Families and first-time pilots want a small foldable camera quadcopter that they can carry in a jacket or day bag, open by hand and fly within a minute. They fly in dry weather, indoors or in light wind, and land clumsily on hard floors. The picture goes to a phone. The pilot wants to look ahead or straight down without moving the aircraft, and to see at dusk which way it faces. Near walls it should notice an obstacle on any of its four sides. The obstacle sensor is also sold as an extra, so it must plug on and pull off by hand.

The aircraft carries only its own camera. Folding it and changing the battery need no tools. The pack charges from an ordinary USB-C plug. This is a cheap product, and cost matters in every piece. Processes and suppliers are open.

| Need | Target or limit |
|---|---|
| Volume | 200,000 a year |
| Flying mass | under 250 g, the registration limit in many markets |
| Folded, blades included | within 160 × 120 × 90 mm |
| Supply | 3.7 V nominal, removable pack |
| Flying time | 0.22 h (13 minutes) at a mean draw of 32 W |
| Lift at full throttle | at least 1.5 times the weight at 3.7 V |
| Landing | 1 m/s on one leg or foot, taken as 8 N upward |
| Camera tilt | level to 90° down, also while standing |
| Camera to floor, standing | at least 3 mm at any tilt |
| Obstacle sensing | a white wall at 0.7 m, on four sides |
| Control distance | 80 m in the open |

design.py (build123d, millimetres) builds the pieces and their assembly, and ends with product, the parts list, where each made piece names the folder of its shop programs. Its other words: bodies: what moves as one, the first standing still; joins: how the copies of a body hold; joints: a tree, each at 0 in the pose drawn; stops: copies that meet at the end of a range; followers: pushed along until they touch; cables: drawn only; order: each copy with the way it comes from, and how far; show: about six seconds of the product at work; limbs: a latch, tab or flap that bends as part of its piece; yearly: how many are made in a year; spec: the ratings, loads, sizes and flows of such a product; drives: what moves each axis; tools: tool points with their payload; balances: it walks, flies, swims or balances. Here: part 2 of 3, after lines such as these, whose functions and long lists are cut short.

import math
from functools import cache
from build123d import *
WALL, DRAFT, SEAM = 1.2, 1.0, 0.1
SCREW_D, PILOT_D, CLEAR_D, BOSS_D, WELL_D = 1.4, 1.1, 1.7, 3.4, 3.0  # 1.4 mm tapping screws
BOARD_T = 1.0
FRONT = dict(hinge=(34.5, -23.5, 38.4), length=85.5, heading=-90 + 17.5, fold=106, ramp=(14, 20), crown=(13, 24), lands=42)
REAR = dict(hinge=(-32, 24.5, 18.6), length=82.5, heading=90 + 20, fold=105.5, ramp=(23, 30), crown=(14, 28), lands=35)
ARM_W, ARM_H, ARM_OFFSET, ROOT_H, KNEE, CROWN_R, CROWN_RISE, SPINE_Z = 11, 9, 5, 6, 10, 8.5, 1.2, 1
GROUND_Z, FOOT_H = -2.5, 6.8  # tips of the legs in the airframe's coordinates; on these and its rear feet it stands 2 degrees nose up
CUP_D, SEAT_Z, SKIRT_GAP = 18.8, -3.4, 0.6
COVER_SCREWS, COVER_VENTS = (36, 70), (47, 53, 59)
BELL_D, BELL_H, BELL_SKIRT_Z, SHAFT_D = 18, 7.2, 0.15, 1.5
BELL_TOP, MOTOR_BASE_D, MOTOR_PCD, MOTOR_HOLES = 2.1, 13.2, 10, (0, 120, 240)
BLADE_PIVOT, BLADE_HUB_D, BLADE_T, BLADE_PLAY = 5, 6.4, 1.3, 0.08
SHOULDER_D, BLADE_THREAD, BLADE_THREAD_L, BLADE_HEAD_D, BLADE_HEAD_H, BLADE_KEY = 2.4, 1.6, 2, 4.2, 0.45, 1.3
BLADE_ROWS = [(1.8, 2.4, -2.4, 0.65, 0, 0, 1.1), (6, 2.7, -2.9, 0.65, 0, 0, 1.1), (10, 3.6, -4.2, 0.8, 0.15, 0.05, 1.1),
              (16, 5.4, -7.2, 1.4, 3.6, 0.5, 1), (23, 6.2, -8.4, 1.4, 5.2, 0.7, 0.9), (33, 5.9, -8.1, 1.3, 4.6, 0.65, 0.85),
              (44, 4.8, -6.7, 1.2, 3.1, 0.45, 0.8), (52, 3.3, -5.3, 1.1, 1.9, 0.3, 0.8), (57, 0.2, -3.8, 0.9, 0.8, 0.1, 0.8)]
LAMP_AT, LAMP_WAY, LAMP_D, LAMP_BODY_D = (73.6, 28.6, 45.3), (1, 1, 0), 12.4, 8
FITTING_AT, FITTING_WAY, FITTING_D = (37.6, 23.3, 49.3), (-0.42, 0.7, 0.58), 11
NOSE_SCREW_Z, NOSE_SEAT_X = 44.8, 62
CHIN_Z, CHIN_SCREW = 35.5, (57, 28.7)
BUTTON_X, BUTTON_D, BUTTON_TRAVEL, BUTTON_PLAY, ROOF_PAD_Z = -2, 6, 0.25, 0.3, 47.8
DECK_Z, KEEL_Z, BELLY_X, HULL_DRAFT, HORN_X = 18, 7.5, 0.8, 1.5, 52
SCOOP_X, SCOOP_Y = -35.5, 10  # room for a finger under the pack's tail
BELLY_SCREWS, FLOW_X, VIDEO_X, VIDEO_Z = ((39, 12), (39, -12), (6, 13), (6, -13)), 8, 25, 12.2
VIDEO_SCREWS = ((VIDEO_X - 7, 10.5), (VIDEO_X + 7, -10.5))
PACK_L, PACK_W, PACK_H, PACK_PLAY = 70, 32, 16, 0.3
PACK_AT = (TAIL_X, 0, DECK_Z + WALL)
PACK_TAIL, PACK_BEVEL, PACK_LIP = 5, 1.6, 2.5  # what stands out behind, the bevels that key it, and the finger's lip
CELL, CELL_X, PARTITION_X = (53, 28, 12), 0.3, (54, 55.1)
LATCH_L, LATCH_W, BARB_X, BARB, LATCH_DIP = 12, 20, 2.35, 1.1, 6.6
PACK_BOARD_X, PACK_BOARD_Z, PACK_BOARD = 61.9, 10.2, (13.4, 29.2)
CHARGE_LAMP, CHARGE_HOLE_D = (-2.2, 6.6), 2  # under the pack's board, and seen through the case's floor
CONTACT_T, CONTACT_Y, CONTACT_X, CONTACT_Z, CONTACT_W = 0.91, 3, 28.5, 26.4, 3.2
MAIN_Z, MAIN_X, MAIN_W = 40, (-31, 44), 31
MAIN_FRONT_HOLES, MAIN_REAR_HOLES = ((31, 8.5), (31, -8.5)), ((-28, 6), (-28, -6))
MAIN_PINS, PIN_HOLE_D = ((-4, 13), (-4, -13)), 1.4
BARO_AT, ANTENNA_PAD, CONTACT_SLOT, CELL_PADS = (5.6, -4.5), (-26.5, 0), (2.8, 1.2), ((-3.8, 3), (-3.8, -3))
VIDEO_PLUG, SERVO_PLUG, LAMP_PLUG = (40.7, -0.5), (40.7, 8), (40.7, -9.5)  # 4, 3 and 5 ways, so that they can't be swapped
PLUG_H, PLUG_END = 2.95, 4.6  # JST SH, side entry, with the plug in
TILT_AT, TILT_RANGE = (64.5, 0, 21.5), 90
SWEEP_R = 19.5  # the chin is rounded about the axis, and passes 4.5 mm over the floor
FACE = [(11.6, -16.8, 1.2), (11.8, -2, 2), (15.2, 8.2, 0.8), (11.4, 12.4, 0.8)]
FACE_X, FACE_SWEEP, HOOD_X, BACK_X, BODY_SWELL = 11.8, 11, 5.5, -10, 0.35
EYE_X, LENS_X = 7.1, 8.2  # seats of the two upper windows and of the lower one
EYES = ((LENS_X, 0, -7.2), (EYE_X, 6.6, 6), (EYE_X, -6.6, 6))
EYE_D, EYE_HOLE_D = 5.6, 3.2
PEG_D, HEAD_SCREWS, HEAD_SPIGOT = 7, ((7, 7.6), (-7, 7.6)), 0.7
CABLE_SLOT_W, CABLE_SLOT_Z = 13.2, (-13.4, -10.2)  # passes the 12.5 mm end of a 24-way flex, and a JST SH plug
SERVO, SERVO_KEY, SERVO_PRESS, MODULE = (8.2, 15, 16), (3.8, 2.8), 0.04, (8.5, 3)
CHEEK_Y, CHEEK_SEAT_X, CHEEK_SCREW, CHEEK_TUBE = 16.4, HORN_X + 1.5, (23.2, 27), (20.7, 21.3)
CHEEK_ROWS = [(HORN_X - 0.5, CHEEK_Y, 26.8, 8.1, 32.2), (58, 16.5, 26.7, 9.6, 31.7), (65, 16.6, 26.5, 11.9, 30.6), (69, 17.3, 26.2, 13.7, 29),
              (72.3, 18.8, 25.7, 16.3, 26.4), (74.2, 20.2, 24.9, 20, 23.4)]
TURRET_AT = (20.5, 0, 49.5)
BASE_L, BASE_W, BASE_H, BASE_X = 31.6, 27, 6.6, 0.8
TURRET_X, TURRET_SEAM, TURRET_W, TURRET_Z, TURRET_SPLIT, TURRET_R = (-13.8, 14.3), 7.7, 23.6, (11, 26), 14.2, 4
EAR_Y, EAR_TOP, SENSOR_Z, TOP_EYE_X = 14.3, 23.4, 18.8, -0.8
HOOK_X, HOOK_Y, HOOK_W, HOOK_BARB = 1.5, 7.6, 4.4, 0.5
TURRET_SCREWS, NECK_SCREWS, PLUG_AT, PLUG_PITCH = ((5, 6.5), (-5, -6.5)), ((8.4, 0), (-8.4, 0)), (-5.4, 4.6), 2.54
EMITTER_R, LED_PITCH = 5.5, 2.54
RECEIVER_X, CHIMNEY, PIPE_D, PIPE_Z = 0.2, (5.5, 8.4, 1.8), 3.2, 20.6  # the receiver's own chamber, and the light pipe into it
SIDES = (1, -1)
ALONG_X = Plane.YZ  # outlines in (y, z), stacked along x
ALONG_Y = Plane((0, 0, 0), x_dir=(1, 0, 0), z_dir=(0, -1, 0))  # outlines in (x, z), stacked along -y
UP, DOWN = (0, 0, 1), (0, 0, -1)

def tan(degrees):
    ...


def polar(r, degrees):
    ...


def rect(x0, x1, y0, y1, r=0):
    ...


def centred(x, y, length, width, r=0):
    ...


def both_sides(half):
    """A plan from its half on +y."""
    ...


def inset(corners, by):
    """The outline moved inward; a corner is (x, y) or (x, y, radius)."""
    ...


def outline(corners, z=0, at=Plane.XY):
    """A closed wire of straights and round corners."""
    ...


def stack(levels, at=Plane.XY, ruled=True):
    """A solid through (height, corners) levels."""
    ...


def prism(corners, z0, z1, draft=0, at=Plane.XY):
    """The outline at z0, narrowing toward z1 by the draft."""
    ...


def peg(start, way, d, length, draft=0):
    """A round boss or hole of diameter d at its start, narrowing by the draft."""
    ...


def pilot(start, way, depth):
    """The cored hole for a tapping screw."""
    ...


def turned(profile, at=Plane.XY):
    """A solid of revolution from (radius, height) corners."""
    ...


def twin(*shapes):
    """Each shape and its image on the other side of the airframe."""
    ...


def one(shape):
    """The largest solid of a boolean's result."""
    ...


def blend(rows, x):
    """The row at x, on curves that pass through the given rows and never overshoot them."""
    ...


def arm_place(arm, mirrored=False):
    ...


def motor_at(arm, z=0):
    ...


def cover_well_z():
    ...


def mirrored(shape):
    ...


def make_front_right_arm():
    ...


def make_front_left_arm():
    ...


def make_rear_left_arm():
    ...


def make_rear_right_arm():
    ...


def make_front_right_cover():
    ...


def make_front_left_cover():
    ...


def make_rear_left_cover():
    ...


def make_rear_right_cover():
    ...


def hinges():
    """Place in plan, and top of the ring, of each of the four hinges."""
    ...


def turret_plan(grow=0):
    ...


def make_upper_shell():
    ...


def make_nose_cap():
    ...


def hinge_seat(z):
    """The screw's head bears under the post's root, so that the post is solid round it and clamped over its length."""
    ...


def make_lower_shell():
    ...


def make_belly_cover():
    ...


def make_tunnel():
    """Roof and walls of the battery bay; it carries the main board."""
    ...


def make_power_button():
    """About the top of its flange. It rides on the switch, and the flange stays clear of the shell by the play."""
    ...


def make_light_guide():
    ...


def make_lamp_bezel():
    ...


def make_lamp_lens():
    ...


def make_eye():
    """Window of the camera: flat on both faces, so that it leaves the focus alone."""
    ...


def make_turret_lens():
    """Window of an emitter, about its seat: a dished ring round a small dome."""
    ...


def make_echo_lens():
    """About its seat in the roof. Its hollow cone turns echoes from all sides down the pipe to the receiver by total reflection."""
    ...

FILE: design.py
def make_shoulder_fitting():
    r = FITTING_D / 2
    terraces = [p for k in range(3) for p in ((r - 0.75 - 0.8 * k, 1.6 - 0.15 * k), (r - 1.15 - 0.8 * k, 1.35 - 0.12 * k))]
    with BuildPart() as part:
        add(turned([(0, 0), (r, 0), (r - 0.1, 1.6), *terraces, (2.1, 1.7), (1.3, 1.7), (1, 1.1), (0, 1.1)]))
    return part.part


# ---------------------------------------------------------------- blades

def blade_edges(row, beyond=0):
    """Leading edge, crown and trailing edge of the mean line."""
    x, lead, trail, z, drop, camber, _ = row
    return Vector(x, lead + beyond, z), Vector(x, (lead + trail) / 2, z - drop / 2 + camber), Vector(x, trail - beyond, z - drop)


def blade_rows(count=16):
    x0, x1 = BLADE_ROWS[0][0], BLADE_ROWS[-1][0]
    return [blend(BLADE_ROWS, x0 + (x1 - x0) * k / count) for k in range(count + 1)]


@cache
def make_blade_a():
    """Turns anticlockwise seen from above; about its pivot, x along the span."""
    sections = []
    for row in blade_rows():
        lead, crown, trail = blade_edges(row)
        land, belly = Vector(0, 0, row[6] / 2 - 0.12), Vector(0, 0, row[6] / 2)
        sections.append(Wire([Edge.make_bezier(lead + land, (crown + belly) * 2 - (lead + trail) / 2 - land, trail + land),
                              Edge.make_line(trail + land, trail - land),
                              Edge.make_bezier(trail - land, (crown - belly) * 2 - (lead + trail) / 2 + land, lead - land),
                              Edge.make_line(lead - land, lead + land)]))
    with BuildPart() as part:
        with BuildSketch():
            Circle(BLADE_HUB_D / 2)
        extrude(amount=BLADE_T)
        add(Solid.make_loft(sections))
        Hole((SHOULDER_D + 0.2) / 2)
    return part.part


def make_blade_b():
    return mirrored(make_blade_a())


def blade_screw_profile(shank=BLADE_THREAD):
    """Half section from the tip to the top of the head; the shoulder seats on the bell at z = 0."""
    grip = BLADE_T + 2 * BLADE_PLAY
    return [(0, -BLADE_THREAD_L), (shank / 2, -BLADE_THREAD_L), (shank / 2, 0), (SHOULDER_D / 2, 0), (SHOULDER_D / 2, grip), (BLADE_HEAD_D / 2, grip),
            (BLADE_HEAD_D / 2, grip + BLADE_HEAD_H - 0.25), (BLADE_HEAD_D / 2 - 0.5, grip + BLADE_HEAD_H), (0, grip + BLADE_HEAD_H)]


def make_blade_screw():
    with BuildPart() as part:
        add(turned(blade_screw_profile()))
        with BuildSketch(Plane.XY.offset(blade_screw_profile()[-1][1])):
            RegularPolygon(BLADE_KEY / 2, 6, major_radius=False)
        extrude(amount=-1, mode=Mode.SUBTRACT)
    return part.part


# ---------------------------------------------------------------- camera head, about its tilt axis

def face_outline(wall=0):
    return inset([(0, -17.1, 0), *FACE, (0, 11.9, 0), *((-y, z, r) for y, z, r in reversed(FACE))], wall)


def head_front_form(wall=0):
    """The body, and a step down to the hood round the windows. The room inside reaches further forward behind the lower window."""
    if not wall:
        levels = [(0, -BODY_SWELL), (HOOD_X - 0.2, 0.08 - BODY_SWELL), (HOOD_X, -0.08), (FACE_X, 0)]
        return stack([(x, face_outline(by)) for x, by in levels], ALONG_X)
    bay = centred(0, EYES[0][2], 19 + 2 * WALL, MODULE[0] + 0.2 + 2 * WALL)
    room = stack([(-wall, face_outline(wall - BODY_SWELL)), (EYE_X - wall, face_outline(wall - 0.08))], ALONG_X)
    return one(room.fuse(prism(inset(bay, wall), 4, LENS_X + 0.2 - wall, DRAFT, ALONG_X)))


def head_back_form(wall=0):
    # x, scale across, above and below the axis
    rows = [(wall, 1, 1, 1), (-3.5, 0.99, 0.97, 0.97), (-6.5 + wall * 0.3, 0.97, 0.85, 0.86), (-8.7 + wall * 0.7, 0.93, 0.68, 0.68),
            (BACK_X + wall, 0.86, 0.48, 0.48)]
    return stack([(x, inset([(y * across, z * (above if z > 0 else below), r) for y, z, r in face_outline(-BODY_SWELL)], wall * min(1, above + 0.1)))
                  for x, across, above, below in rows], ALONG_X)


def servo_room(play=0.05):
    t, across, long = SERVO
    return prism(rect(-t / 2 - play, t / 2 + play, -across / 2 - play, across / 2 + play), t / 2 + play, t / 2 - long - play)


def trunnion_rings():
    return twin(turned([(PEG_D / 2, 12), (PEG_D / 2 + 1.5, 12), (PEG_D / 2 + 1.5, CHEEK_Y - 0.5), (PEG_D / 2, CHEEK_Y - 0.3)],
                       Plane((0, 0, 0), z_dir=(0, 1, 0))))


def trunnion_bores():
    return twin(peg((0, 20, 0), (0, -1, 0), PEG_D + 0.25, 9.5))


def head_half(form, way):
    """One half of the housing, parted through the axis, with the servo's cradle and half of each bearing."""
    cradle = [prism(rect(y - 0.55, y + 0.55, -20, -5), 0, 11 * way, -0.6, ALONG_X) for y in (-5.6, 5.6)]
    cradle += [prism(rect(-16, 16, -0.55 + z, 0.55 + z), 0, 11 * way, -0.6, ALONG_X) for z in ((-8,) if way < 0 else ())]
    cradle += [prism(rect(-0.55, 0.55, 1.5, 14), 0, 11 * way, -0.6, ALONG_X)]
    pocket = prism(rect(-SERVO[1] / 2 - 0.1, SERVO[1] / 2 + 0.1, SERVO[0] / 2 - SERVO[2] - 0.1, SERVO[0] / 2 + 0.1), -way, way * SERVO[0] / 2, 0.6,
                   ALONG_X)
    bosses = [peg((0, *p), (way, 0, 0), BOSS_D if way > 0 else WELL_D + 2.5, 11, -0.6) for p in HEAD_SCREWS]
    with BuildPart() as room:
        add(form(WALL))
        add([*(s for rib in cradle for s in (rib - pocket).solids()), *bosses], mode=Mode.SUBTRACT)
    with BuildPart() as part:
        add([form(), *trunnion_rings()])
        add([room.part, *trunnion_bores()], mode=Mode.SUBTRACT)
        add(prism(rect(-30, 30, -30, 30), 0, 30 * way, at=ALONG_X), mode=Mode.INTERSECT)
    return part.part


def camera_windows():
    upper = [(0.55, 0.6), (11.2, -1.3), (14, 8.1), (10.9, 11.3), (0.55, 10.8)]
    lower = [(-10.6, -13.2), (10.6, -13.2), (10.7, -2.4), (0, -0.5), (-10.7, -2.4)]
    return [*twin(prism(upper, FACE_X, EYE_X + 0.2, 4, ALONG_X)), prism(lower, FACE_X, LENS_X + 0.2, 4, ALONG_X)]


def chin_pocket(grow=0):
    """Cores out the rim under the lower window."""
    return prism(inset(rect(-4.8, 4.8, -15.7, -14.4), -grow), EYE_X - 2, EYE_X + 1.9 + grow, DRAFT, ALONG_X)


def make_camera_front():
    crease = [(FACE_X, 0), (FACE_X - 20 * tan(FACE_SWEEP), 20), (20, 20), (20, -20), (FACE_X - 20 * tan(FACE_SWEEP), -20)]
    with BuildPart() as part:
        add(head_half(head_front_form, 1))
        add([prism(crease, -20, 20), *camera_windows(), chin_pocket()], mode=Mode.SUBTRACT)
        add(peg((0, -20, 0), (0, 1, 0), 2 * SWEEP_R, 40), mode=Mode.INTERSECT)
        add([peg(p, (1, 0, 0), EYE_D + 0.1, 0.3) for p in EYES], mode=Mode.SUBTRACT)
        # The screws' bosses reach into the back half and locate it
        add([peg((0, *p), (-1, 0, 0), BOSS_D, HEAD_SPIGOT, 3) for p in HEAD_SCREWS])
        add([peg(EYES[0], (-1, 0, 0), EYE_HOLE_D, WALL), *(pilot((-HEAD_SPIGOT, *p), (1, 0, 0), 4.5) for p in HEAD_SCREWS)], mode=Mode.SUBTRACT)
    return part.part


def head_wells(grow=0):
    return [peg((grow - WALL - HEAD_SPIGOT, *p), (-1, 0, 0), WELL_D + 2 * grow, 10, -0.6) for p in HEAD_SCREWS]


def cable_slot():
    return prism(rect(-CABLE_SLOT_W / 2, CABLE_SLOT_W / 2, *CABLE_SLOT_Z, 0.5), BACK_X - 0.5, 0.5, -0.6, ALONG_X)


def make_camera_back():
    with BuildPart() as part:
        add(head_half(head_back_form, -1))
        add([cable_slot(), *head_wells(), *(peg((0, *p), (-1, 0, 0), CLEAR_D, 2.5) for p in HEAD_SCREWS)], mode=Mode.SUBTRACT)
        add([peg((-HEAD_SPIGOT, *p), (1, 0, 0), BOSS_D + 0.02, 1, -8) for p in HEAD_SCREWS], mode=Mode.SUBTRACT)
    return part.part


def cheek_form(wall=0):
    x0, x1 = CHEEK_ROWS[0][0], CHEEK_ROWS[-1][0] - wall
    levels = []
    for k in range(13):
        x = x0 + (x1 - x0) * math.sin(k * math.pi / 24)
        _, inner, outer, low, high = blend(CHEEK_ROWS, x + 0.45 * wall * (k / 12) ** 3)
        r = min(2.6, (high - low) * 0.42)
        levels.append((x - wall * (k == 0), inset([(inner, low, 0.8), (outer, low, r), (outer, high, r), (inner, high, 0.8)], wall)))
    return stack(levels, ALONG_X, ruled=False)


def behind_cheek():
    """All that lies behind the cheek: it seats on the horn's drafted face, and leaves the belly cover free to drop."""
    knee = DECK_Z + SEAM / tan(HULL_DRAFT)
    face = [(HORN_X + SEAM, -10), (HORN_X + SEAM, knee), (HORN_X + (60 - DECK_Z) * tan(HULL_DRAFT), 60)]
    return prism([(20, -10), *face, (20, 60)], -60, 60, at=ALONG_Y)


def cheek_well(grow=0):
    return peg((CHEEK_SEAT_X - grow, *CHEEK_SCREW), (1, 0, 0), WELL_D - 0.1 + 2 * grow, 24, -0.55)


def servo_key(play=0):
    d, flats = SERVO_KEY
    return one(peg((0, 0, 0), (0, 1, 0), d + 2 * play, 20) & prism(rect(-5, 5, -1, 21), -flats / 2 - play, flats / 2 + play))


def peg_bore(keyed):
    """The left peg is cored out. The right one is pressed onto the flats of the servo's output, so that the head has no play on it."""
    x, _, z = TILT_AT
    if not keyed:
        return peg((x, 10, z), (0, 1, 0), 4.5, CHEEK_Y - 8, 0.6)
    mouth = Solid.make_cone(2.5, 1.3, 1.2, Plane((x, 10.9, z), z_dir=(0, 1, 0)))
    return one(servo_key(-SERVO_PRESS).moved(Location((x, -5.9, z))).fuse(mouth, peg((x, 13.9, z), (0, 1, 0), 2.4, CHEEK_Y - 11.9, 0.6)))


def cheek(keyed):
    """The left cheek, open to the rear."""
    x, _, z = TILT_AT
    with BuildPart() as part:
        add(cheek_form())
        add(peg((x, CHEEK_Y + 1, z), (0, -1, 0), PEG_D + 0.06, 6.2, 0.6))
        add(one(cheek_form(WALL) - peg((HORN_X - 2, *CHEEK_SCREW), (1, 0, 0), WELL_D + 2.2, 26, -0.55)), mode=Mode.SUBTRACT)
        add([behind_cheek(), cheek_well(), peg((HORN_X, *CHEEK_SCREW), (1, 0, 0), CLEAR_D, 2), peg_bore(keyed)], mode=Mode.SUBTRACT)
    return part.part


def make_left_cheek():
    return cheek(False)


def make_right_cheek():
    return mirrored(cheek(True))


# ---------------------------------------------------------------- turret, about the middle of its seat

def turret_section(wall=0):
    y, (z0, z1) = TURRET_W / 2, TURRET_Z
    return inset([(-y + 0.1, z0, TURRET_R - 1.2), (y - 0.1, z0, TURRET_R - 1.2), (y, TURRET_SPLIT), (y - 0.2, z1, TURRET_R), (-y + 0.2, z1, TURRET_R),
                  (-y, TURRET_SPLIT)], wall)


def turret_form(wall=0):
    """The head from its rear wall to the seam, with the two ears."""
    x0 = TURRET_X[0] + wall
    barrel = stack([(x0, turret_section(wall + 0.7)), (x0 + 0.8, turret_section(wall)), (TURRET_SEAM + 3 * wall, turret_section(wall))], ALONG_X)
    rear = prism(rect(x0 + 0.02, 30, -30, 30), TURRET_SPLIT, 40, DRAFT).fuse(prism(rect(x0 + 0.02, 30, -30, 30), TURRET_SPLIT, 0, DRAFT))
    ear = inset(both_sides([(-6.2, TURRET_W / 2 - 0.5), (-4.6, EAR_Y, 0.8), (4.6, EAR_Y, 0.8), (7.2, TURRET_W / 2 - 0.5)]), wall)
    ears = stack([(TURRET_SPLIT - 1.2 + wall, inset(ear, 0.05)), (TURRET_SPLIT, ear),
                  (EAR_TOP - wall, inset(ear, 0.2))] if wall < 1 else [(TURRET_SPLIT - 0.01, ear), (EAR_TOP - wall, inset(ear, 0.2))])
    return one(one(barrel & rear).fuse(ears))


def turret_eyes():
    """Planes of the lens seats: front, rear, both sides, top."""
    return [Plane((TURRET_X[1] - 0.7, 0, SENSOR_Z), z_dir=(1, 0, 0)), Plane((TURRET_X[0] + 0.5, 0, SENSOR_Z), z_dir=(-1, 0, 0)),
            *(Plane((0, side * (EAR_Y - 0.5), SENSOR_Z), z_dir=(0, side, 0)) for side in SIDES), Plane((TOP_EYE_X, 0, TURRET_Z[1] - 0.4), z_dir=UP)]


def eye_seat(at):
    return turned([(0, -1.5), (2.2, -1.5), (2.2, 0), (EYE_D / 2 + 0.05, 0), (EYE_D / 2 + 0.05, 0.2), (EYE_D / 2 + 0.9, 1.2), (0, 1.2)], at)


def make_turret_head():
    """Opaque. A chimney from the roof down to the board shuts the receiver off from the emitters and their windows."""
    chimney = centred(RECEIVER_X, 0, *CHIMNEY)
    board_top = TURRET_SPLIT + BOARD_T
    with BuildPart() as part:
        add(turret_form())
        add(turret_form(WALL), mode=Mode.SUBTRACT)
        add(prism(rect(-30, 30, -30, 30), TURRET_SPLIT, 40), mode=Mode.INTERSECT)
        add([peg((*p, board_top), UP, BOSS_D, TURRET_Z[1] - board_top - 0.7, -0.6) for p in TURRET_SCREWS])
        add(prism(inset(chimney, -1), board_top, TURRET_Z[1] - 0.7, -0.55))
        add(prism(chimney, board_top, TURRET_Z[1] - WALL, 0.55), mode=Mode.SUBTRACT)
        add([*(pilot((*p, board_top), UP, 5.3) for p in TURRET_SCREWS), *(eye_seat(at) for at in turret_eyes()[1:])], mode=Mode.SUBTRACT)
    return part.part


def neck_plan(wall=0):
    return inset(rect(-11, 11, -9.8, 9.8, 7.5), wall)


def make_turret_neck():
    """Floor of the head, on the tube that stands on the base."""
    floor = TURRET_Z[0]
    with BuildPart() as part:
        add(turret_form())
        add(turret_form(WALL), mode=Mode.SUBTRACT)
        add(prism(rect(-30, 30, -30, 30), TURRET_SPLIT, 0), mode=Mode.INTERSECT)
        add(prism(neck_plan(), floor + WALL, BASE_H, DRAFT).cut(prism(rect(TURRET_SEAM, 20, -20, 20), floor - SEAM, 20)))
        add(prism(neck_plan(WALL + 0.1), BASE_H - 1, floor - WALL, DRAFT), mode=Mode.SUBTRACT)
        add([peg((*p, BASE_H), UP, BOSS_D, floor - BASE_H - 0.5, -DRAFT) for p in NECK_SCREWS])
        add([peg((*p, TURRET_SPLIT), DOWN, BOSS_D + 0.4, 2) for p in TURRET_SCREWS])
        add([*(peg((*p, floor - 2), UP, CLEAR_D, 6, -0.6) for p in TURRET_SCREWS), *(pilot((*p, BASE_H), UP, 3.4) for p in NECK_SCREWS)],
            mode=Mode.SUBTRACT)
        add(prism(rect(PLUG_AT[0] - 2.7, PLUG_AT[0] + 2.7, PLUG_AT[1] - 2.7, PLUG_AT[1] + 2.7, 0.5), floor - WALL - 0.01, floor + WALL + 0.1),
            mode=Mode.SUBTRACT)
    return part.part


def make_turret_face():
    x1 = TURRET_X[1]
    with BuildPart() as part:
        add(stack([(TURRET_SEAM, turret_section()), (x1 - 0.6, turret_section(0.12)), (x1, turret_section(0.6))], ALONG_X))
        add(prism(turret_section(WALL + SEAM), TURRET_SEAM + 0.5, TURRET_SEAM - 0.7, 0, ALONG_X))
        add([prism(turret_section(2 * WALL), TURRET_SEAM - 1, x1 - WALL - 0.3, DRAFT, ALONG_X),
             prism(turret_section(1.5), x1 - 0.25, x1 + 1, 0, ALONG_X), eye_seat(turret_eyes()[0])], mode=Mode.SUBTRACT)
    return part.part


def hook_windows():
    return twin(stack([(-WALL, rect(HOOK_X - HOOK_W / 2, HOOK_X + HOOK_W / 2, HOOK_Y - 1.1, HOOK_Y)),
                       (BASE_H + 1, rect(HOOK_X - HOOK_W / 2 - 0.2, HOOK_X + HOOK_W / 2 + 0.2, HOOK_Y - 1.3, HOOK_Y + 0.1))]))


def make_turret_base():
    """Oval skirt with a ribbed grip on each side and two hooks that snap into the shell; their ramps let go at a pull of about 14 N."""
    plate = BASE_H - WALL
    hook = [(HOOK_Y + 0.1, BASE_H - 0.1), (HOOK_Y + 1.35, BASE_H - 0.1), (HOOK_Y + 1.05, -3.2), (HOOK_Y + 0.1, -3.2),
            (HOOK_Y - HOOK_BARB - 0.1, -WALL - 0.75), (HOOK_Y - HOOK_BARB - 0.1, -WALL - 0.45), (HOOK_Y, -WALL + 0.05)]
    with BuildPart() as part:
        add(stack([(0, turret_plan()), (BASE_H - 0.5, turret_plan(-1.1)), (BASE_H, turret_plan(-1.6))]))
        add([prism(rect(-2.6, 6.2, -y, y), z0, z1, 2)
             for y, z0, z1 in ((BASE_W / 2 - 0.02, 0, 2.6), (BASE_W / 2 - 0.35, 2.6, 4.2), (BASE_W / 2 - 0.7, 4.2, 5.8))])
        # A flared collar blends the base into the neck, and locates it
        add(stack([(BASE_H, turret_plan(-1.8)), (BASE_H + 0.7, neck_plan(-1.2)), (BASE_H + 1.8, neck_plan(-0.7))]))
        add(prism(neck_plan(-0.02), BASE_H, BASE_H + 2, -2), mode=Mode.SUBTRACT)
        add(stack([(-1, turret_plan(0.18 - WALL)), (plate, turret_plan(-1 - WALL))]), mode=Mode.SUBTRACT)
        add(twin(one(prism(hook, HOOK_X - 4, HOOK_X + 4, at=ALONG_X) & prism(rect(HOOK_X - HOOK_W / 2, HOOK_X + HOOK_W / 2, 0, 20), BASE_H, -4,
                                                                             0.6))))
        add([*hook_windows(), *(peg((*p, plate), UP, CLEAR_D, WALL) for p in NECK_SCREWS)], mode=Mode.SUBTRACT)
        add(prism(rect(PLUG_AT[0] - 2.1, PLUG_AT[0] + 2.1, PLUG_AT[1] - 2.1, PLUG_AT[1] + 2.1, 0.4), plate, BASE_H), mode=Mode.SUBTRACT)
    return part.part


# ---------------------------------------------------------------- battery pack, about the sill of the bay

def pack_plan(wall=0):
    side = PACK_W / 2
    return inset(both_sides([(-PACK_TAIL, side - 3.5, 1.6), (-0.3, side, 2), (PACK_L, side, 1.6)]), wall)


def pack_form(wall=0):
    """The case up to its rim. The lower edges are bevelled: along the sides for the keys of the bay, at the nose as a lead-in."""
    rim, side, slant = PACK_H - WALL, PACK_W / 2 - 0.15, wall * math.sqrt(2)
    flanks = prism([(-side + PACK_BEVEL + slant, 0), (side - PACK_BEVEL - slant, 0), (side + 20 - PACK_BEVEL - slant, 20),
                    (-side - 20 + PACK_BEVEL + slant, 20)], -10, 80, at=ALONG_X)
    nose = prism([(-10, 0), (PACK_L - 0.8 - slant, 0), (PACK_L + 19.2 - slant, 20), (-10, 20)], -20, 20, at=ALONG_Y)
    return one(one(prism(pack_plan(wall), rim, wall, 0.6) & flanks) & nose)


def pack_window():
    z = CONTACT_Z - PACK_AT[2]
    return prism(rect(-CONTACT_Y - 1.6, CONTACT_Y + 1.6, z - 2.2, z + 2.2, 0.5), PACK_L - WALL - 0.3, PACK_L + 20, at=ALONG_X)


def pack_notches():
    """For the USB-C port, which is plugged with the pack drawn out, and under the latch."""
    port = [(PACK_BOARD_X - 4.7, PACK_BOARD_Z + 0.8), (PACK_BOARD_X + 4.7, PACK_BOARD_Z + 0.8), (PACK_BOARD_X + 4.8, PACK_H),
            (PACK_BOARD_X - 4.8, PACK_H)]
    return [prism(port, -PACK_W / 2 - 1, -PACK_W / 2 + 2, at=ALONG_Y),
            prism(rect(-PACK_TAIL - 1, 2 - PACK_TAIL, -LATCH_W / 2 - 0.6, LATCH_W / 2 + 0.6), PACK_H - WALL - 2.1, PACK_H, -0.6)]


def make_battery_case():
    rim = PACK_H - WALL
    with BuildPart() as room:
        add(pack_form(WALL))
        # A partition shields the cell; the board lies on four ledges between it and the front wall, so that it takes the plugging force
        add(prism(rect(*PARTITION_X, -PACK_W / 2, PACK_W / 2), rim + 1, 0, -0.5), mode=Mode.SUBTRACT)
        add(twin(*(prism(rect(x - 0.55, x + 0.55, PACK_BOARD[1] / 2 - 2, PACK_W / 2), PACK_BOARD_Z, 0, -0.6)
                   for x in (PACK_BOARD_X - 2.8, PACK_BOARD_X + 2.8))), mode=Mode.SUBTRACT)
    with BuildPart() as part:
        add(pack_form())
        add(room.part, mode=Mode.SUBTRACT)
        # The lip by which a finger draws the pack, and slits for the cell's leads
        add(prism(rect(0.2 - PACK_TAIL, 1.6 - PACK_TAIL, -SCOOP_Y, SCOOP_Y, 0.5), 0.3, -PACK_LIP, DRAFT))
        add([prism(centred(sum(PARTITION_X) / 2, y, 3, 1.5), 3.5, PACK_H, -0.6) for _, y in CELL_PADS], mode=Mode.SUBTRACT)
        add([*pack_notches(), pack_window()], mode=Mode.SUBTRACT)
        with Locations((PACK_BOARD_X + CHARGE_LAMP[0], CHARGE_LAMP[1], WALL)):
            Hole(CHARGE_HOLE_D / 2, WALL)
    return part.part


def make_battery_lid():
    rim, end = PACK_H - WALL, -PACK_TAIL
    with BuildPart() as part:
        add(prism(pack_plan(), rim, PACK_H))
        add(twin(prism(rect(3, PARTITION_X[0] - 1.5, PACK_W / 2 - 2 * WALL, PACK_W / 2 - WALL - 0.05), rim, rim - 0.9)))
        add([peg((PACK_BOARD_X + x, y, rim), DOWN, 1.6, rim - PACK_BOARD_Z - BOARD_T, DRAFT)
             for x, y in ((-5.4, -13), (5.4, -13), (5.4, 6), (-5.4, 6))])
        # Latch: a tongue with its barb and thumb ridge, on a thickened root; the barb catches 0.8 deep and lets go at 4.5 N
        root = [(LATCH_L - 1, rim), (LATCH_L + 0.5, rim - 0.5), (LATCH_L + 11, rim - 0.5), (LATCH_L + 14, rim)]
        add(prism(root, 2 * WALL - PACK_W / 2 - 0.1, PACK_W / 2 - 2 * WALL + 0.1, at=ALONG_Y))
        add(twin(prism(rect(end - 1, LATCH_L, LATCH_W / 2, LATCH_W / 2 + 1.1), rim - 1, PACK_H + 1)), mode=Mode.SUBTRACT)
        add(prism([(end, PACK_H), (end + 2, PACK_H), (end + 1.6, PACK_H + 1.1), (end + 0.1, PACK_H + 1.1)], -LATCH_W / 2, LATCH_W / 2, at=ALONG_Y))
        add(prism([(BARB_X, PACK_H), (BARB_X + 4, PACK_H), (BARB_X + 0.6, PACK_H + BARB), (BARB_X, PACK_H + BARB)], -4, 4, at=ALONG_Y))
    return part.part


def contact_outline():
    """The blade's leg stands in the deck's pocket, passes the tunnel's bridge and ends in the solder tail; the board's underside is y = 0."""
    w, low, foot, tip = CONTACT_W / 2, CONTACT_Z - CONTACT_W / 2 - MAIN_Z, DECK_Z + WALL - MAIN_Z, -8.5
    return [(-0.9, 2, 0.45), (-0.9, 0, 0), (-w, 0, 0.45), (-w, low + CONTACT_W, 0.6), (tip, low + CONTACT_W, 1.2), (tip, low, 1.2), (-w, low, 0.5),
            (-w, foot, 0.8), (w, foot, 0.8), (w, 0, 0.45), (0.9, 0, 0), (0.9, 2, 0.45)]


def make_contact_blade():
    with BuildPart() as part:
        with BuildSketch():
            make_face(outline(contact_outline()).edges())
        extrude(amount=CONTACT_T, dir=UP)
    return part.part


# ---------------------------------------------------------------- bare boards

MAIN_OUTLINE = rect(*MAIN_X, -MAIN_W / 2, MAIN_W / 2, 2)
TURRET_OUTLINE = rect(-11.6, 10.4, -9, 9, 1.5)
PACK_OUTLINE = rect(-PACK_BOARD[0] / 2, PACK_BOARD[0] / 2, -PACK_BOARD[1] / 2, PACK_BOARD[1] / 2, 0.8)
PLUG_PINS = [(PLUG_AT[0] + a * PLUG_PITCH / 2, PLUG_AT[1] + b * PLUG_PITCH / 2) for a in SIDES for b in SIDES]
EMITTER_ANGLES = (0, 90, 180, 270)


def bare_board(corners, holes=(), slots=()):
    with BuildPart() as part:
        with BuildSketch():
            make_face(outline(corners).edges())
            for x, y, d in holes:
                with Locations((x, y)):
                    Circle(d / 2, mode=Mode.SUBTRACT)
            for x, y in slots:
                with Locations((x, y)):
                    SlotOverall(*CONTACT_SLOT, mode=Mode.SUBTRACT)
        extrude(amount=BOARD_T, dir=UP)
    return part.part


def make_main_board():
    holes = [(*p, CLEAR_D) for p in MAIN_FRONT_HOLES + MAIN_REAR_HOLES] + [(*p, PIN_HOLE_D) for p in MAIN_PINS]
    return bare_board(MAIN_OUTLINE, holes, [(CONTACT_X, side * CONTACT_Y) for side in SIDES])


def make_turret_board():
    return bare_board(TURRET_OUTLINE, [(*p, CLEAR_D) for p in TURRET_SCREWS] + [(*p, 1) for p in PLUG_PINS])


def make_battery_board():
    return bare_board(PACK_OUTLINE)

# ---------------------------------------------------------------- bought parts

def make_motor_base():
    """Motor 1503, about the top of the arm's cup."""
    with BuildPart() as part:
        r = MOTOR_BASE_D / 2
        add(turned([(2, SEAT_Z), (r, SEAT_Z), (r, SEAT_Z + 1.9), (3.2, SEAT_Z + 1.9), (3.2, 0.9), (2.7, 0.9), (2.7, 4.2), (2, 4.2), (2, 2.2),
                    (1.6, 2.2), (1.6, -0.2), (2, -0.2)]))
        with Locations((0, 0, SEAT_Z + 1.9)), PolarLocations(MOTOR_PCD / 2, len(MOTOR_HOLES)):
            Hole(0.8, 1.9)
        add(prism(rect(-7, -4.4, -1.7, 1.7), SEAT_Z, 0), mode=Mode.SUBTRACT)
    return part.part


def make_motor_stator():
    """Nine teeth of 0.2 mm laminations."""
    with BuildPart() as part:
        with BuildSketch(Plane.XY.offset(0.9)):
            Circle(7.5)
            Circle(6.9, mode=Mode.SUBTRACT)
            with PolarLocations(7.2, 9, 20):
                Rectangle(1.2, 1, mode=Mode.SUBTRACT)
            with PolarLocations(5.1, 9):
                Rectangle(4, 1.2)
            Circle(3.7)
            Circle(2.7, mode=Mode.SUBTRACT)
        extrude(amount=3)
    return part.part


def make_motor_winding():
    with BuildPart() as part:
        coil = prism(rect(-1.4, 1.4, 0, 4.8, 0.9), 3.9, 6.6, at=ALONG_X) - prism(rect(-0.6, 0.6, 0.9, 3.9), 3, 7, at=ALONG_X)
        add([coil.rotate(Axis.Z, 40 * k) for k in range(9)])
        add(turned([(3.6, 0.1), (4.3, 0.1), (4.3, 0.7), (3.6, 0.7)]))
    return part.part


def make_motor_bearing():
    """681X, 1.5 x 4 x 2."""
    with BuildPart() as part:
        add(turned([(0.77, 0), (1.1, 0), (1.1, 0.15), (1.65, 0.15), (1.65, 0), (2, 0), (2, 2), (1.65, 2), (1.65, 1.85), (1.1, 1.85), (1.1, 2),
                    (0.77, 2)]))
    return part.part


def make_motor_bell():
    r = BELL_D / 2
    with BuildPart() as part:
        add(turned([(r - 0.6, BELL_SKIRT_Z), (r, BELL_SKIRT_Z), (r, BELL_H - 1.7), (r - 0.15, BELL_H - 1.6), (r, BELL_H - 1.5), (r, BELL_H - 0.3),
                    (r - 0.3, BELL_H), (SHAFT_D / 2, BELL_H), (SHAFT_D / 2, 4.25), (1.1, 4.25), (2.1, BELL_H - BELL_TOP),
                    (r - 0.6, BELL_H - BELL_TOP)]))
        with BuildSketch(Plane.XY.offset(BELL_H)) as windows:
            Circle(r - 1.2)
            Circle(2.6, mode=Mode.SUBTRACT)
            Rectangle(BELL_D, 3.6, mode=Mode.SUBTRACT)
            Rectangle(1.6, BELL_D, mode=Mode.SUBTRACT)
            fillet(windows.vertices(), 0.5)
            with GridLocations(2 * BLADE_PIVOT, 0, 2, 1):
                Circle(BLADE_THREAD / 2)
        extrude(amount=-2.5, mode=Mode.SUBTRACT)
    return part.part


def make_motor_magnets():
    """Twelve poles, bonded into the bell."""
    with BuildPart() as part:
        with BuildSketch(Plane.XY.offset(0.6)):
            Circle(BELL_D / 2 - 0.6)
            Circle(7.65, mode=Mode.SUBTRACT)
            with PolarLocations(7.8, 12):
                Rectangle(1, 0.6, mode=Mode.SUBTRACT)
        extrude(amount=3.6)
    return part.part


def make_motor_shaft():
    """With the clip under the lower bearing."""
    r = SHAFT_D / 2
    with BuildPart() as part:
        add(turned([(0, -3.1), (r, -3.1), (r, -2.65), (1.4, -2.65), (1.4, -2.25), (r, -2.25), (r, BELL_H + 0.5), (r - 0.2, BELL_H + 0.7),
                    (0, BELL_H + 0.7)]))
    return part.part


def make_servo_case():
    with BuildPart() as part:
        add([servo_room(0), peg((0, -SERVO[1] / 2, 0), (0, -1, 0), 7.6, 2.4)])
        add(peg((0, -SERVO[1] / 2 - 2.4, 0), (0, 1, 0), 3.1, 3), mode=Mode.SUBTRACT)
    return part.part


def make_servo_output():
    with BuildPart() as part:
        add(peg((0, -SERVO[1] / 2 + 0.55, 0), (0, -1, 0), 3, 3.1))
        add(one(servo_key() & prism(rect(-5, 5, SERVO[1] / 2 + 2.45, 14.05), -5, 5)).mirror(Plane.XZ))
    return part.part


def make_camera_module():
    """Looks along +z; the face of its lens holder is z = 0."""
    with BuildPart() as part:
        Box(MODULE[0], MODULE[0], MODULE[1], align=(Align.CENTER, Align.CENTER, Align.MAX))
        add(peg((0, 0, 0), UP, 3, 0.9))
    return part.part


def make_video_module():
    """About the middle of its board's underside."""
    with BuildPart() as part:
        with BuildSketch():
            RectangleRounded(20, 26, 1)
            with Locations(*((x - VIDEO_X, y) for x, y in VIDEO_SCREWS)):
                Circle(CLEAR_D / 2, mode=Mode.SUBTRACT)
        extrude(amount=BOARD_T)
        add([prism(rect(-5, 4, -6, 6), BOARD_T, 2.8), prism(rect(6, 9.5, -7.5, 7.5), BOARD_T, 2.4), prism(rect(-9.5, -6.5, -4, 4), BOARD_T, 2.4)])
    return part.part


def make_cell():
    with BuildPart() as part:
        add(prism(rect(-CELL[1] / 2, CELL[1] / 2, 0, CELL[2], 1.5), 0, CELL[0], at=ALONG_X))
    return part.part


def make_battery_socket():
    """Hangs under the pack's board, whose middle is the origin; funnels lead the contact blades into its slots."""
    z, face = CONTACT_Z - PACK_AT[2] - PACK_BOARD_Z, PACK_BOARD[0] / 2
    slot = lambda grow: centred(CONTACT_Y, z, CONTACT_T + 2 * grow, CONTACT_W + 0.6 + grow)
    with BuildPart() as part:
        add(prism(rect(face - 5.7, face, -5.5, 5.5), 0, -5.6))
        add(twin(stack([(face - 4.9, slot(0)), (face - 0.8, slot(0)), (face, slot(0.7))], ALONG_X)), mode=Mode.SUBTRACT)
    return part.part


def make_switch_body():
    with BuildPart() as part:
        Box(6, 6, 3.5, align=(Align.CENTER, Align.CENTER, Align.MIN))
        add(turned([(0, 2.2 - BUTTON_TRAVEL), (2.3, 2.2 - BUTTON_TRAVEL), (2.3, 2.9), (1.8, 2.9), (1.8, 3.5), (0, 3.5)]), mode=Mode.SUBTRACT)
    return part.part


def make_switch_plunger():
    with BuildPart() as part:
        add(turned([(0, 2.2), (2.2, 2.2), (2.2, 2.9), (1.75, 2.9), (1.6, 8.5), (0, 8.5)]))
    return part.part


def plug_pins(z0, z1):
    return [prism(rect(x - 0.32, x + 0.32, y - 0.32, y + 0.32), z0, z1).moved(Location((-PLUG_AT[0], -PLUG_AT[1], 0))) for x, y in PLUG_PINS]


def make_turret_plug():
    """Hangs under the turret's board."""
    with BuildPart() as part:
        Box(2 * PLUG_PITCH, 2 * PLUG_PITCH, 2.5, align=(Align.CENTER, Align.CENTER, Align.MAX))
        add(plug_pins(-TURRET_SPLIT - 5, 2))
    return part.part


def make_turret_socket():
    with BuildPart() as part:
        Box(2 * PLUG_PITCH, 2 * PLUG_PITCH, 8.5, align=(Align.CENTER, Align.CENTER, Align.MIN))
        add(plug_pins(2.5, 8.5), mode=Mode.SUBTRACT)
    return part.part


def make_wire_plug(ways):
    """JST SH side-entry header with its keyed plug in place; the leads leave along +x at 1 mm pitch."""
    with BuildPart() as part:
        add(prism(rect(-1.7, PLUG_END - 2, -ways / 2 - 1, ways / 2 + 1), 0, PLUG_H))
        add(prism(rect(PLUG_END - 2, PLUG_END, -ways / 2 - 0.5, ways / 2 + 0.5), 0.15, PLUG_H))
    return part.part


def led_body():
    return turned([(0, 0), (1.9, 0), (1.9, 1), (1.5, 1), (1.5, 5.15, 1.45), (0, 5.15)])


def make_headlight_led():
    with BuildPart() as part:
        add(led_body())
        add([prism(rect(x - 0.25, x + 0.25, -0.25, 0.25), -3, 0) for x in (-LED_PITCH / 2, LED_PITCH / 2)])
    return part.part


def make_emitter():
    """Looks along +x; its bent leads stand on the board at the origin."""
    high = SENSOR_Z - TURRET_SPLIT - BOARD_T
    with BuildPart() as part:
        add(led_body().moved(Plane((1.6, 0, high), z_dir=(1, 0, 0)).location))
        add([prism([(0, 0), (1.6, 0), (1.6, 0.4), (0.45, 0.4), (0.45, high - 0.22), (1.7, high - 0.22), (1.7, high + 0.22), (0, high + 0.22)],
                   y - 0.25, y + 0.25, at=ALONG_Y) for y in (-LED_PITCH / 2, LED_PITCH / 2)])
    return part.part


def make_baro_foam():
    with BuildPart() as part:
        Box(5.4, 5.4, 3, align=(Align.CENTER, Align.CENTER, Align.MIN))
        Box(3.2, 3.2, 1.3, align=(Align.CENTER, Align.CENTER, Align.MIN), mode=Mode.SUBTRACT)
    return part.part


def pan_screw(d, length, head_d, head_h, point):
    with BuildPart() as part:
        add(turned([(0, -length), (d / 2 - point * 0.5, -length), (d / 2, point - length), (d / 2, 0), (head_d / 2, 0), (head_d / 2, head_h * 0.5),
                    (head_d * 0.35, head_h), (0, head_h)]))
        with BuildSketch(Plane.XY.offset(head_h)):
            Rectangle(d, 0.35)
            Rectangle(0.35, d)
        extrude(amount=-head_h * 0.6, mode=Mode.SUBTRACT)
    return part.part


def make_tapping_screw(length):
    return pan_screw(SCREW_D, length, 2.7, 1.15, 1.1)


def make_motor_screw(length):
    return pan_screw(1.6, length, 3.2, 1.3, 0.2)


# ---------------------------------------------------------------- places

AIRFRAME = Pos(0, 0, -GROUND_Z)  # stands the airframe on its legs
CORNERS = {"front right": (FRONT, False), "front left": (FRONT, True), "rear left": (REAR, False), "rear right": (REAR, True)}


def on_arm(corner, u, v, z):
    arm, flipped = CORNERS[corner]
    return AIRFRAME * arm_place(arm, flipped) * Pos(u, -v if flipped else v, z)


def facing(point, way):
    return Plane(point, z_dir=way).location


def flipped_y(point, side):
    return (point[0], point[1] * side, *point[2:])


ARM = {c: on_arm(c, 0, 0, 0) for c in CORNERS}
MOTOR = {c: on_arm(c, *motor_at(arm)) for c, (arm, _) in CORNERS.items()}
PIVOTS = {c: [MOTOR[c] * Rot(0, 0, a) * Pos(BLADE_PIVOT, 0, BELL_H) for a in (0, 180)] for c in CORNERS}
LAMPS = [AIRFRAME * facing(flipped_y(LAMP_AT, side), flipped_y(LAMP_WAY, side)) for side in SIDES]
HEAD, TURRET, PACK, FROM_BELOW = AIRFRAME * Pos(TILT_AT), AIRFRAME * Pos(TURRET_AT), AIRFRAME * Pos(PACK_AT), Rot(180, 0, 0)
PACK_BOARD_AT = PACK * Pos(PACK_BOARD_X, 0, PACK_BOARD_Z)
MAIN_TOP = MAIN_Z + BOARD_T
SOCKET_AT = (TURRET_AT[0] + PLUG_AT[0], PLUG_AT[1], MAIN_TOP)

if __name__ == "__main__":
    base, stator, winding, bearing = make_motor_base(), make_motor_stator(), make_motor_winding(), make_motor_bearing()
    bell, magnets, shaft, motor_screw, leg_screw = make_motor_bell(), make_motor_magnets(), make_motor_shaft(), make_motor_screw(3), make_motor_screw(4)
    blade_a, blade_b, blade_screw = make_blade_a(), make_blade_b(), make_blade_screw()
    short_screw, screw, long_screw = (make_tapping_screw(length) for length in (4, 5, 10))
    bezel, lamp_lens, led, fitting, eye = make_lamp_bezel(), make_lamp_lens(), make_headlight_led(), make_shoulder_fitting(), make_eye()
    contact, camera, emitter, turret_lens = make_contact_blade(), make_camera_module(), make_emitter(), make_turret_lens()
    assembly = Compound(children=[
        AIRFRAME * make_lower_shell(),  # Lower shell-1
        AIRFRAME * make_upper_shell(),  # Upper shell-1
        AIRFRAME * make_nose_cap(),  # Nose cap-1
        AIRFRAME * make_belly_cover(),  # Belly cover-1
        AIRFRAME * make_tunnel(),  # Battery tunnel-1
        AIRFRAME * make_light_guide(),  # Light guide-1
        AIRFRAME * Pos(BUTTON_X, 0, ROOF_PAD_Z - BUTTON_PLAY) * make_power_button(),  # Power button-1
        *[place * bezel for place in LAMPS],  # Lamp bezel
        *[place * Pos(0, 0, 1.1) * lamp_lens for place in LAMPS],  # Lamp lens
        *[place * Pos(0, 0, -5.4) * led for place in LAMPS],  # Headlight LED
        *[AIRFRAME * facing(flipped_y(FITTING_AT, side), flipped_y(FITTING_WAY, side)) * fitting for side in SIDES],  # Shoulder fitting
        ARM["front right"] * make_front_right_arm(),  # Front right arm-1
        ARM["front left"] * make_front_left_arm(),  # Front left arm-1
        ARM["rear left"] * make_rear_left_arm(),  # Rear left arm-1
        ARM["rear right"] * make_rear_right_arm(),  # Rear right arm-1
        ARM["front right"] * make_front_right_cover(),  # Front right arm cover-1
        ARM["front left"] * make_front_left_cover(),  # Front left arm cover-1
        ARM["rear left"] * make_rear_left_cover(),  # Rear left arm cover-1
        ARM["rear right"] * make_rear_right_cover(),  # Rear right arm cover-1
        *[place * base for place in MOTOR.values()],  # Motor base
        *[place * stator for place in MOTOR.values()],  # Motor stator
        *[place * winding for place in MOTOR.values()],  # Motor winding
        *[place * Pos(0, 0, z) * bearing for place in MOTOR.values() for z in (-2.2, 2.2)],  # Motor bearing
        *[place * bell for place in MOTOR.values()],  # Motor bell
        *[place * magnets for place in MOTOR.values()],  # Motor magnets
        *[place * shaft for place in MOTOR.values()],  # Motor shaft
        *[place * Pos(MOTOR_PCD / 2, 0, SEAT_Z - WALL) * FROM_BELOW * motor_screw for place in MOTOR.values()],  # Motor screw
        *[place * Pos(*polar(MOTOR_PCD / 2, a), SEAT_Z - 2 * WALL) * FROM_BELOW * leg_screw for place in MOTOR.values() for a in MOTOR_HOLES[1:]],  # Leg screw
        *[on_arm(c, u, ARM_OFFSET, cover_well_z() - WALL) * FROM_BELOW * screw for c in CORNERS for u in COVER_SCREWS],  # Cover screw
        *[place * Pos(0, 0, BLADE_PLAY) * blade_a for c in ("front left", "rear right") for place in PIVOTS[c]],  # Blade A
        *[place * Pos(0, 0, BLADE_PLAY) * blade_b for c in ("front right", "rear left") for place in PIVOTS[c]],  # Blade B
        *[place * blade_screw for c in CORNERS for place in PIVOTS[c]],  # Blade screw
        AIRFRAME * make_left_cheek(),  # Left cheek-1
        AIRFRAME * make_right_cheek(),  # Right cheek-1
        HEAD * make_camera_front(),  # Camera front-1
        HEAD * make_camera_back(),  # Camera back-1
        *[HEAD * facing(p, (1, 0, 0)) * eye for p in EYES],  # Camera lens
        HEAD * facing(EYES[0], (1, 0, 0)) * Pos(0, 0, -1) * camera,  # Front camera-1
        HEAD * make_servo_case(),  # Servo case-1
        HEAD * make_servo_output(),  # Servo output-1
        *[HEAD * facing((-WALL - HEAD_SPIGOT, *p), (-1, 0, 0)) * screw for p in HEAD_SCREWS],  # Camera screw
        *[AIRFRAME * facing(flipped_y((CHEEK_SEAT_X, *CHEEK_SCREW), side), (1, 0, 0)) * screw for side in SIDES],  # Cheek screw
        AIRFRAME * Pos(FLOW_X, 0, KEEL_Z + WALL) * FROM_BELOW * camera,  # Flow camera-1
        AIRFRAME * Pos(VIDEO_X, 0, VIDEO_Z) * make_video_module(),  # Video module-1
        *[AIRFRAME * Pos(*p, VIDEO_Z + BOARD_T) * short_screw for p in VIDEO_SCREWS],  # Video screw
        *[AIRFRAME * Pos(*p, DECK_Z - 3.5 - WALL) * FROM_BELOW * short_screw for p in BELLY_SCREWS],  # Belly screw
        AIRFRAME * Pos(0, 0, MAIN_Z) * make_main_board(),  # Main board-1
        *[AIRFRAME * Pos(CONTACT_X, side * CONTACT_Y + CONTACT_T / 2, MAIN_Z) * Rot(90, 0, 0) * contact for side in SIDES],  # Contact blade
        AIRFRAME * Pos(BUTTON_X, 0, MAIN_TOP) * make_switch_body(),  # Switch body-1
        AIRFRAME * Pos(BUTTON_X, 0, MAIN_TOP) * make_switch_plunger(),  # Switch plunger-1
        AIRFRAME * Pos(SOCKET_AT) * make_turret_socket(),  # Turret socket-1
        AIRFRAME * Pos(*VIDEO_PLUG, MAIN_TOP) * make_wire_plug(4),  # Wire plug-1
        AIRFRAME * Pos(*LAMP_PLUG, MAIN_TOP) * make_wire_plug(5),  # Lamp plug-1
        AIRFRAME * Pos(*SERVO_PLUG, MAIN_TOP) * make_wire_plug(3),  # Servo plug-1
        AIRFRAME * Pos(*BARO_AT, MAIN_TOP) * make_baro_foam(),  # Barometer foam-1
        *[AIRFRAME * Pos(*p, MAIN_TOP) * long_screw for p in MAIN_FRONT_HOLES],  # Tunnel screw
        *[AIRFRAME * Pos(*p, MAIN_TOP) * short_screw for p in MAIN_REAR_HOLES],  # Board screw
        *[AIRFRAME * Pos(*p, hinge_seat(z)) * FROM_BELOW * long_screw for p, z in hinges()],  # Hinge screw
        *[AIRFRAME * Pos(*flipped_y(CHIN_SCREW, side), CHIN_Z) * FROM_BELOW * make_tapping_screw(6) for side in SIDES],  # Chin screw
        AIRFRAME * facing((NOSE_SEAT_X, 0, NOSE_SCREW_Z), (1, 0, 0)) * screw,  # Nose screw-1
        TURRET * make_turret_base(),  # Turret base-1
        TURRET * make_turret_neck(),  # Turret neck-1
        TURRET * make_turret_head(),  # Turret head-1
        TURRET * make_turret_face(),  # Turret face-1
        *[TURRET * at.location * turret_lens for at in turret_eyes()[:-1]],  # Turret lens
        TURRET * turret_eyes()[-1].location * make_echo_lens(),  # Echo lens-1
        TURRET * Pos(0, 0, TURRET_SPLIT) * make_turret_board(),  # Turret board-1
        *[TURRET * Rot(0, 0, a) * Pos(EMITTER_R, 0, TURRET_SPLIT + BOARD_T) * emitter for a in EMITTER_ANGLES],  # Infrared emitter
        TURRET * Pos(*PLUG_AT, TURRET_SPLIT) * make_turret_plug(),  # Turret plug-1
        *[TURRET * Pos(*p, TURRET_Z[0] - WALL) * FROM_BELOW * long_screw for p in TURRET_SCREWS],  # Turret screw
        *[TURRET * Pos(*p, BASE_H - WALL) * FROM_BELOW * short_screw for p in NECK_SCREWS],  # Neck screw
        PACK * make_battery_case(),  # Battery case-1
        PACK * make_battery_lid(),  # Battery lid-1
        PACK * Pos(CELL_X, 0, WALL) * make_cell(),  # Cell-1
        PACK_BOARD_AT * make_battery_board(),  # Battery board-1
        PACK_BOARD_AT * make_battery_socket(),  # Battery socket-1
    ])

GREY, BLACK = "#cfd0d4 plastic", "black plastic"


def made(name, finish=GREY, material="ABS", folder=None):
    return {name: {"folder": folder or name.lower().replace(" ", "_"), "material": material, "finish": finish}}


def tapping(length, *names):
    return {n: {"bought": f"TAPPING {SCREW_D}x{length}", "finish": "zinc steel"} for n in names}


def motor_part(name, material, finish, grams, threads=()):
    entry = {"bought": "brushless outrunner motor 1503, 3200 KV, 3.7 V, 4 A", "material": material, "finish": finish, "grams": grams}
    return {name: entry | ({"threads": [{"male": False, "d": 1.6, "pitch": 0.35, "from": a, "to": b} for a, b in threads]} if threads else {})}


SERVO_NAME, SWITCH_NAME = "micro servo 2 g, 3.7 V, plastic gears, 0.02 N m", "tactile switch 6 x 6 x 8.5, surface mount, 1.6 N"
pieces = {}
for name in ("Lower shell", "Upper shell", "Nose cap", "Belly cover", "Battery tunnel", "Power button", "Left cheek", "Right cheek", "Battery case",
             "Battery lid",
             *(f"{c.capitalize()} arm{cover}" for c in CORNERS for cover in ("", " cover"))):
    pieces |= made(name)
for name in ("Lamp bezel", "Shoulder fitting", "Camera front", "Camera back", "Turret base", "Turret neck", "Turret head", "Turret face"):
    pieces |= made(name, BLACK)
# Black to the eye and clear to infrared; the turret's housing is opaque
pieces |= made("Turret lens", "#15151a plastic", "PC") | made("Echo lens", "#15151a plastic", "PC")
pieces |= made("Blade A", "#3a3c40 plastic", "PA6") | made("Blade B", "#3a3c40 plastic", "PA6")
pieces |= made("Lamp lens", "clear", "PC") | made("Light guide", "#59c8f0 plastic", "PC")
# The camera looks through the lowest of its three windows; the upper two are trim
pieces |= made("Camera lens", "clear", "PC", "eye")
pieces |= made("Contact blade", "gold", "brass C260") | made("Blade screw", "nickel", "cold-heading steel C10C")
pieces["Blade screw"]["threads"] = [{"male": True, "d": BLADE_THREAD, "pitch": 0.35, "from": [0, 0, -0.35], "to": [0, 0, -BLADE_THREAD_L]}]
for name in ("Main board", "Turret board", "Battery board"):
    pieces |= made(name, "blue" if name == "Main board" else "green", "FR4")
pieces |= tapping(4, "Video screw", "Belly screw", "Board screw", "Neck screw")
pieces |= tapping(5, "Cover screw", "Camera screw", "Cheek screw", "Nose screw")
pieces |= tapping(6, "Chin screw") | tapping(10, "Hinge screw", "Tunnel screw", "Turret screw")
pieces |= motor_part("Motor base", "aluminium 6061", "aluminium", 0.7,
                     [([*polar(MOTOR_PCD / 2, a), SEAT_Z], [*polar(MOTOR_PCD / 2, a), SEAT_Z + 1.9]) for a in MOTOR_HOLES])
pieces |= motor_part("Motor stator", "silicon steel", "dark grey steel", 1.5) | motor_part("Motor winding", "copper", "copper", 1.2)
pieces |= motor_part("Motor bearing", "bearing steel", "steel", 0.1) | motor_part("Motor shaft", "stainless steel", "chrome", 0.15)
pieces |= motor_part("Motor magnets", "neodymium", "nickel", 0.95)
pieces |= motor_part("Motor bell", "aluminium and steel", "chrome", 2.2,
                     [([side * BLADE_PIVOT, 0, BELL_H], [side * BLADE_PIVOT, 0, BELL_H - BELL_TOP]) for side in SIDES])
pieces |= {
    "Motor screw": {"bought": "ISO7045 M1.6x3"},
    "Leg screw": {"bought": "ISO7045 M1.6x4"},
    "Headlight LED": {"bought": "white LED 3 mm, 3 V 20 mA", "material": "epoxy", "finish": "clear", "grams": 0.1},
    "Infrared emitter": {"bought": "infrared LED 3 mm, 940 nm, 1.35 V 100 mA pulsed, 0.03 W mean, black-sleeved, leads bent", "material": "epoxy",
                         "finish": "clear", "grams": 0.1},
    "Front camera": {"bought": "camera module 720p, 8.5 x 8.5, 2.8 V, with flex lead", "material": "plastic", "finish": BLACK, "grams": 0.5},
    "Flow camera": {"bought": "optical flow camera module, 8.5 x 8.5, 2.8 V, with flex lead", "material": "plastic", "finish": BLACK, "grams": 0.5},
    "Video module": {"bought": "Wi-Fi video module for two cameras, 3.7 V 1 W, 20 x 26", "material": "FR4", "finish": "green", "grams": 2.5},
    "Servo case": {"bought": SERVO_NAME, "material": "plastic", "finish": BLACK, "grams": 2},
    "Servo output": {"bought": SERVO_NAME, "material": "acetal (POM)", "finish": "white plastic", "grams": 0.1},
    "Switch body": {"bought": SWITCH_NAME, "material": "plastic", "finish": BLACK, "grams": 0.2},
    "Switch plunger": {"bought": SWITCH_NAME, "material": "plastic", "finish": BLACK, "grams": 0.05},
    "Turret socket": {"bought": "pin socket 2 x 2, 2.54 mm, 3 A", "material": "plastic and brass", "finish": BLACK, "grams": 0.3},
    "Turret plug": {"bought": "long pin header 2 x 2, 2.54 mm, 3 A", "material": "brass", "finish": "gold", "grams": 0.35},
    "Wire plug": {"bought": "JST SH 4-way side-entry header and plug, 1 mm, 1 A", "material": "plastic and brass", "finish": "white plastic",
                  "grams": 0.1},
    "Servo plug": {"bought": "JST SH 3-way side-entry header and plug, 1 mm, 1 A", "material": "plastic and brass", "finish": "white plastic",
                   "grams": 0.08},
    "Lamp plug": {"bought": "JST SH 5-way side-entry header and plug, 1 mm, 1 A", "material": "plastic and brass", "finish": "white plastic",
                  "grams": 0.12},
    "Battery socket": {"bought": "blade socket, 2 poles at 6 mm, 15 A", "material": "plastic and phosphor bronze", "finish": BLACK, "grams": 0.7},
    "Barometer foam": {"bought": "open-cell foam cap 5.4 x 5.4 x 3, self-adhesive", "material": "foam", "finish": "black foam", "grams": 0.01},
    "Cell": {"bought": "lithium polymer pouch cell 122853, 3.7 V, 2000 mAh, 10 C", "material": "cell in aluminium foil", "finish": "aluminium",
             "grams": 35},
}


def copies(name, first, count=1):
    return [f"{name}-{k}" for k in range(first, first + count)]


def spot(place, *point):
    return [round(v, 3) for v in (place * Pos(*point)).position]


def put(names, way=None, travel=20):
    return {"put": [names] if isinstance(names, str) else names} | ({"from": list(way), "travel": travel} if way else {})


def group(name, *steps):
    return {"group": name, "steps": list(steps)}


def lead(d, colour, *through):
    return {"d": d, "finish": f"{colour} rubber",
            "through": [[body, [round(v, 2) for v in point], [round(v, 3) for v in Vector(way).normalized()]] for body, point, way in through]}


def in_frame(point, way):
    """A cable's station, in the airframe's coordinates."""
    return "frame", spot(AIRFRAME, *point), way
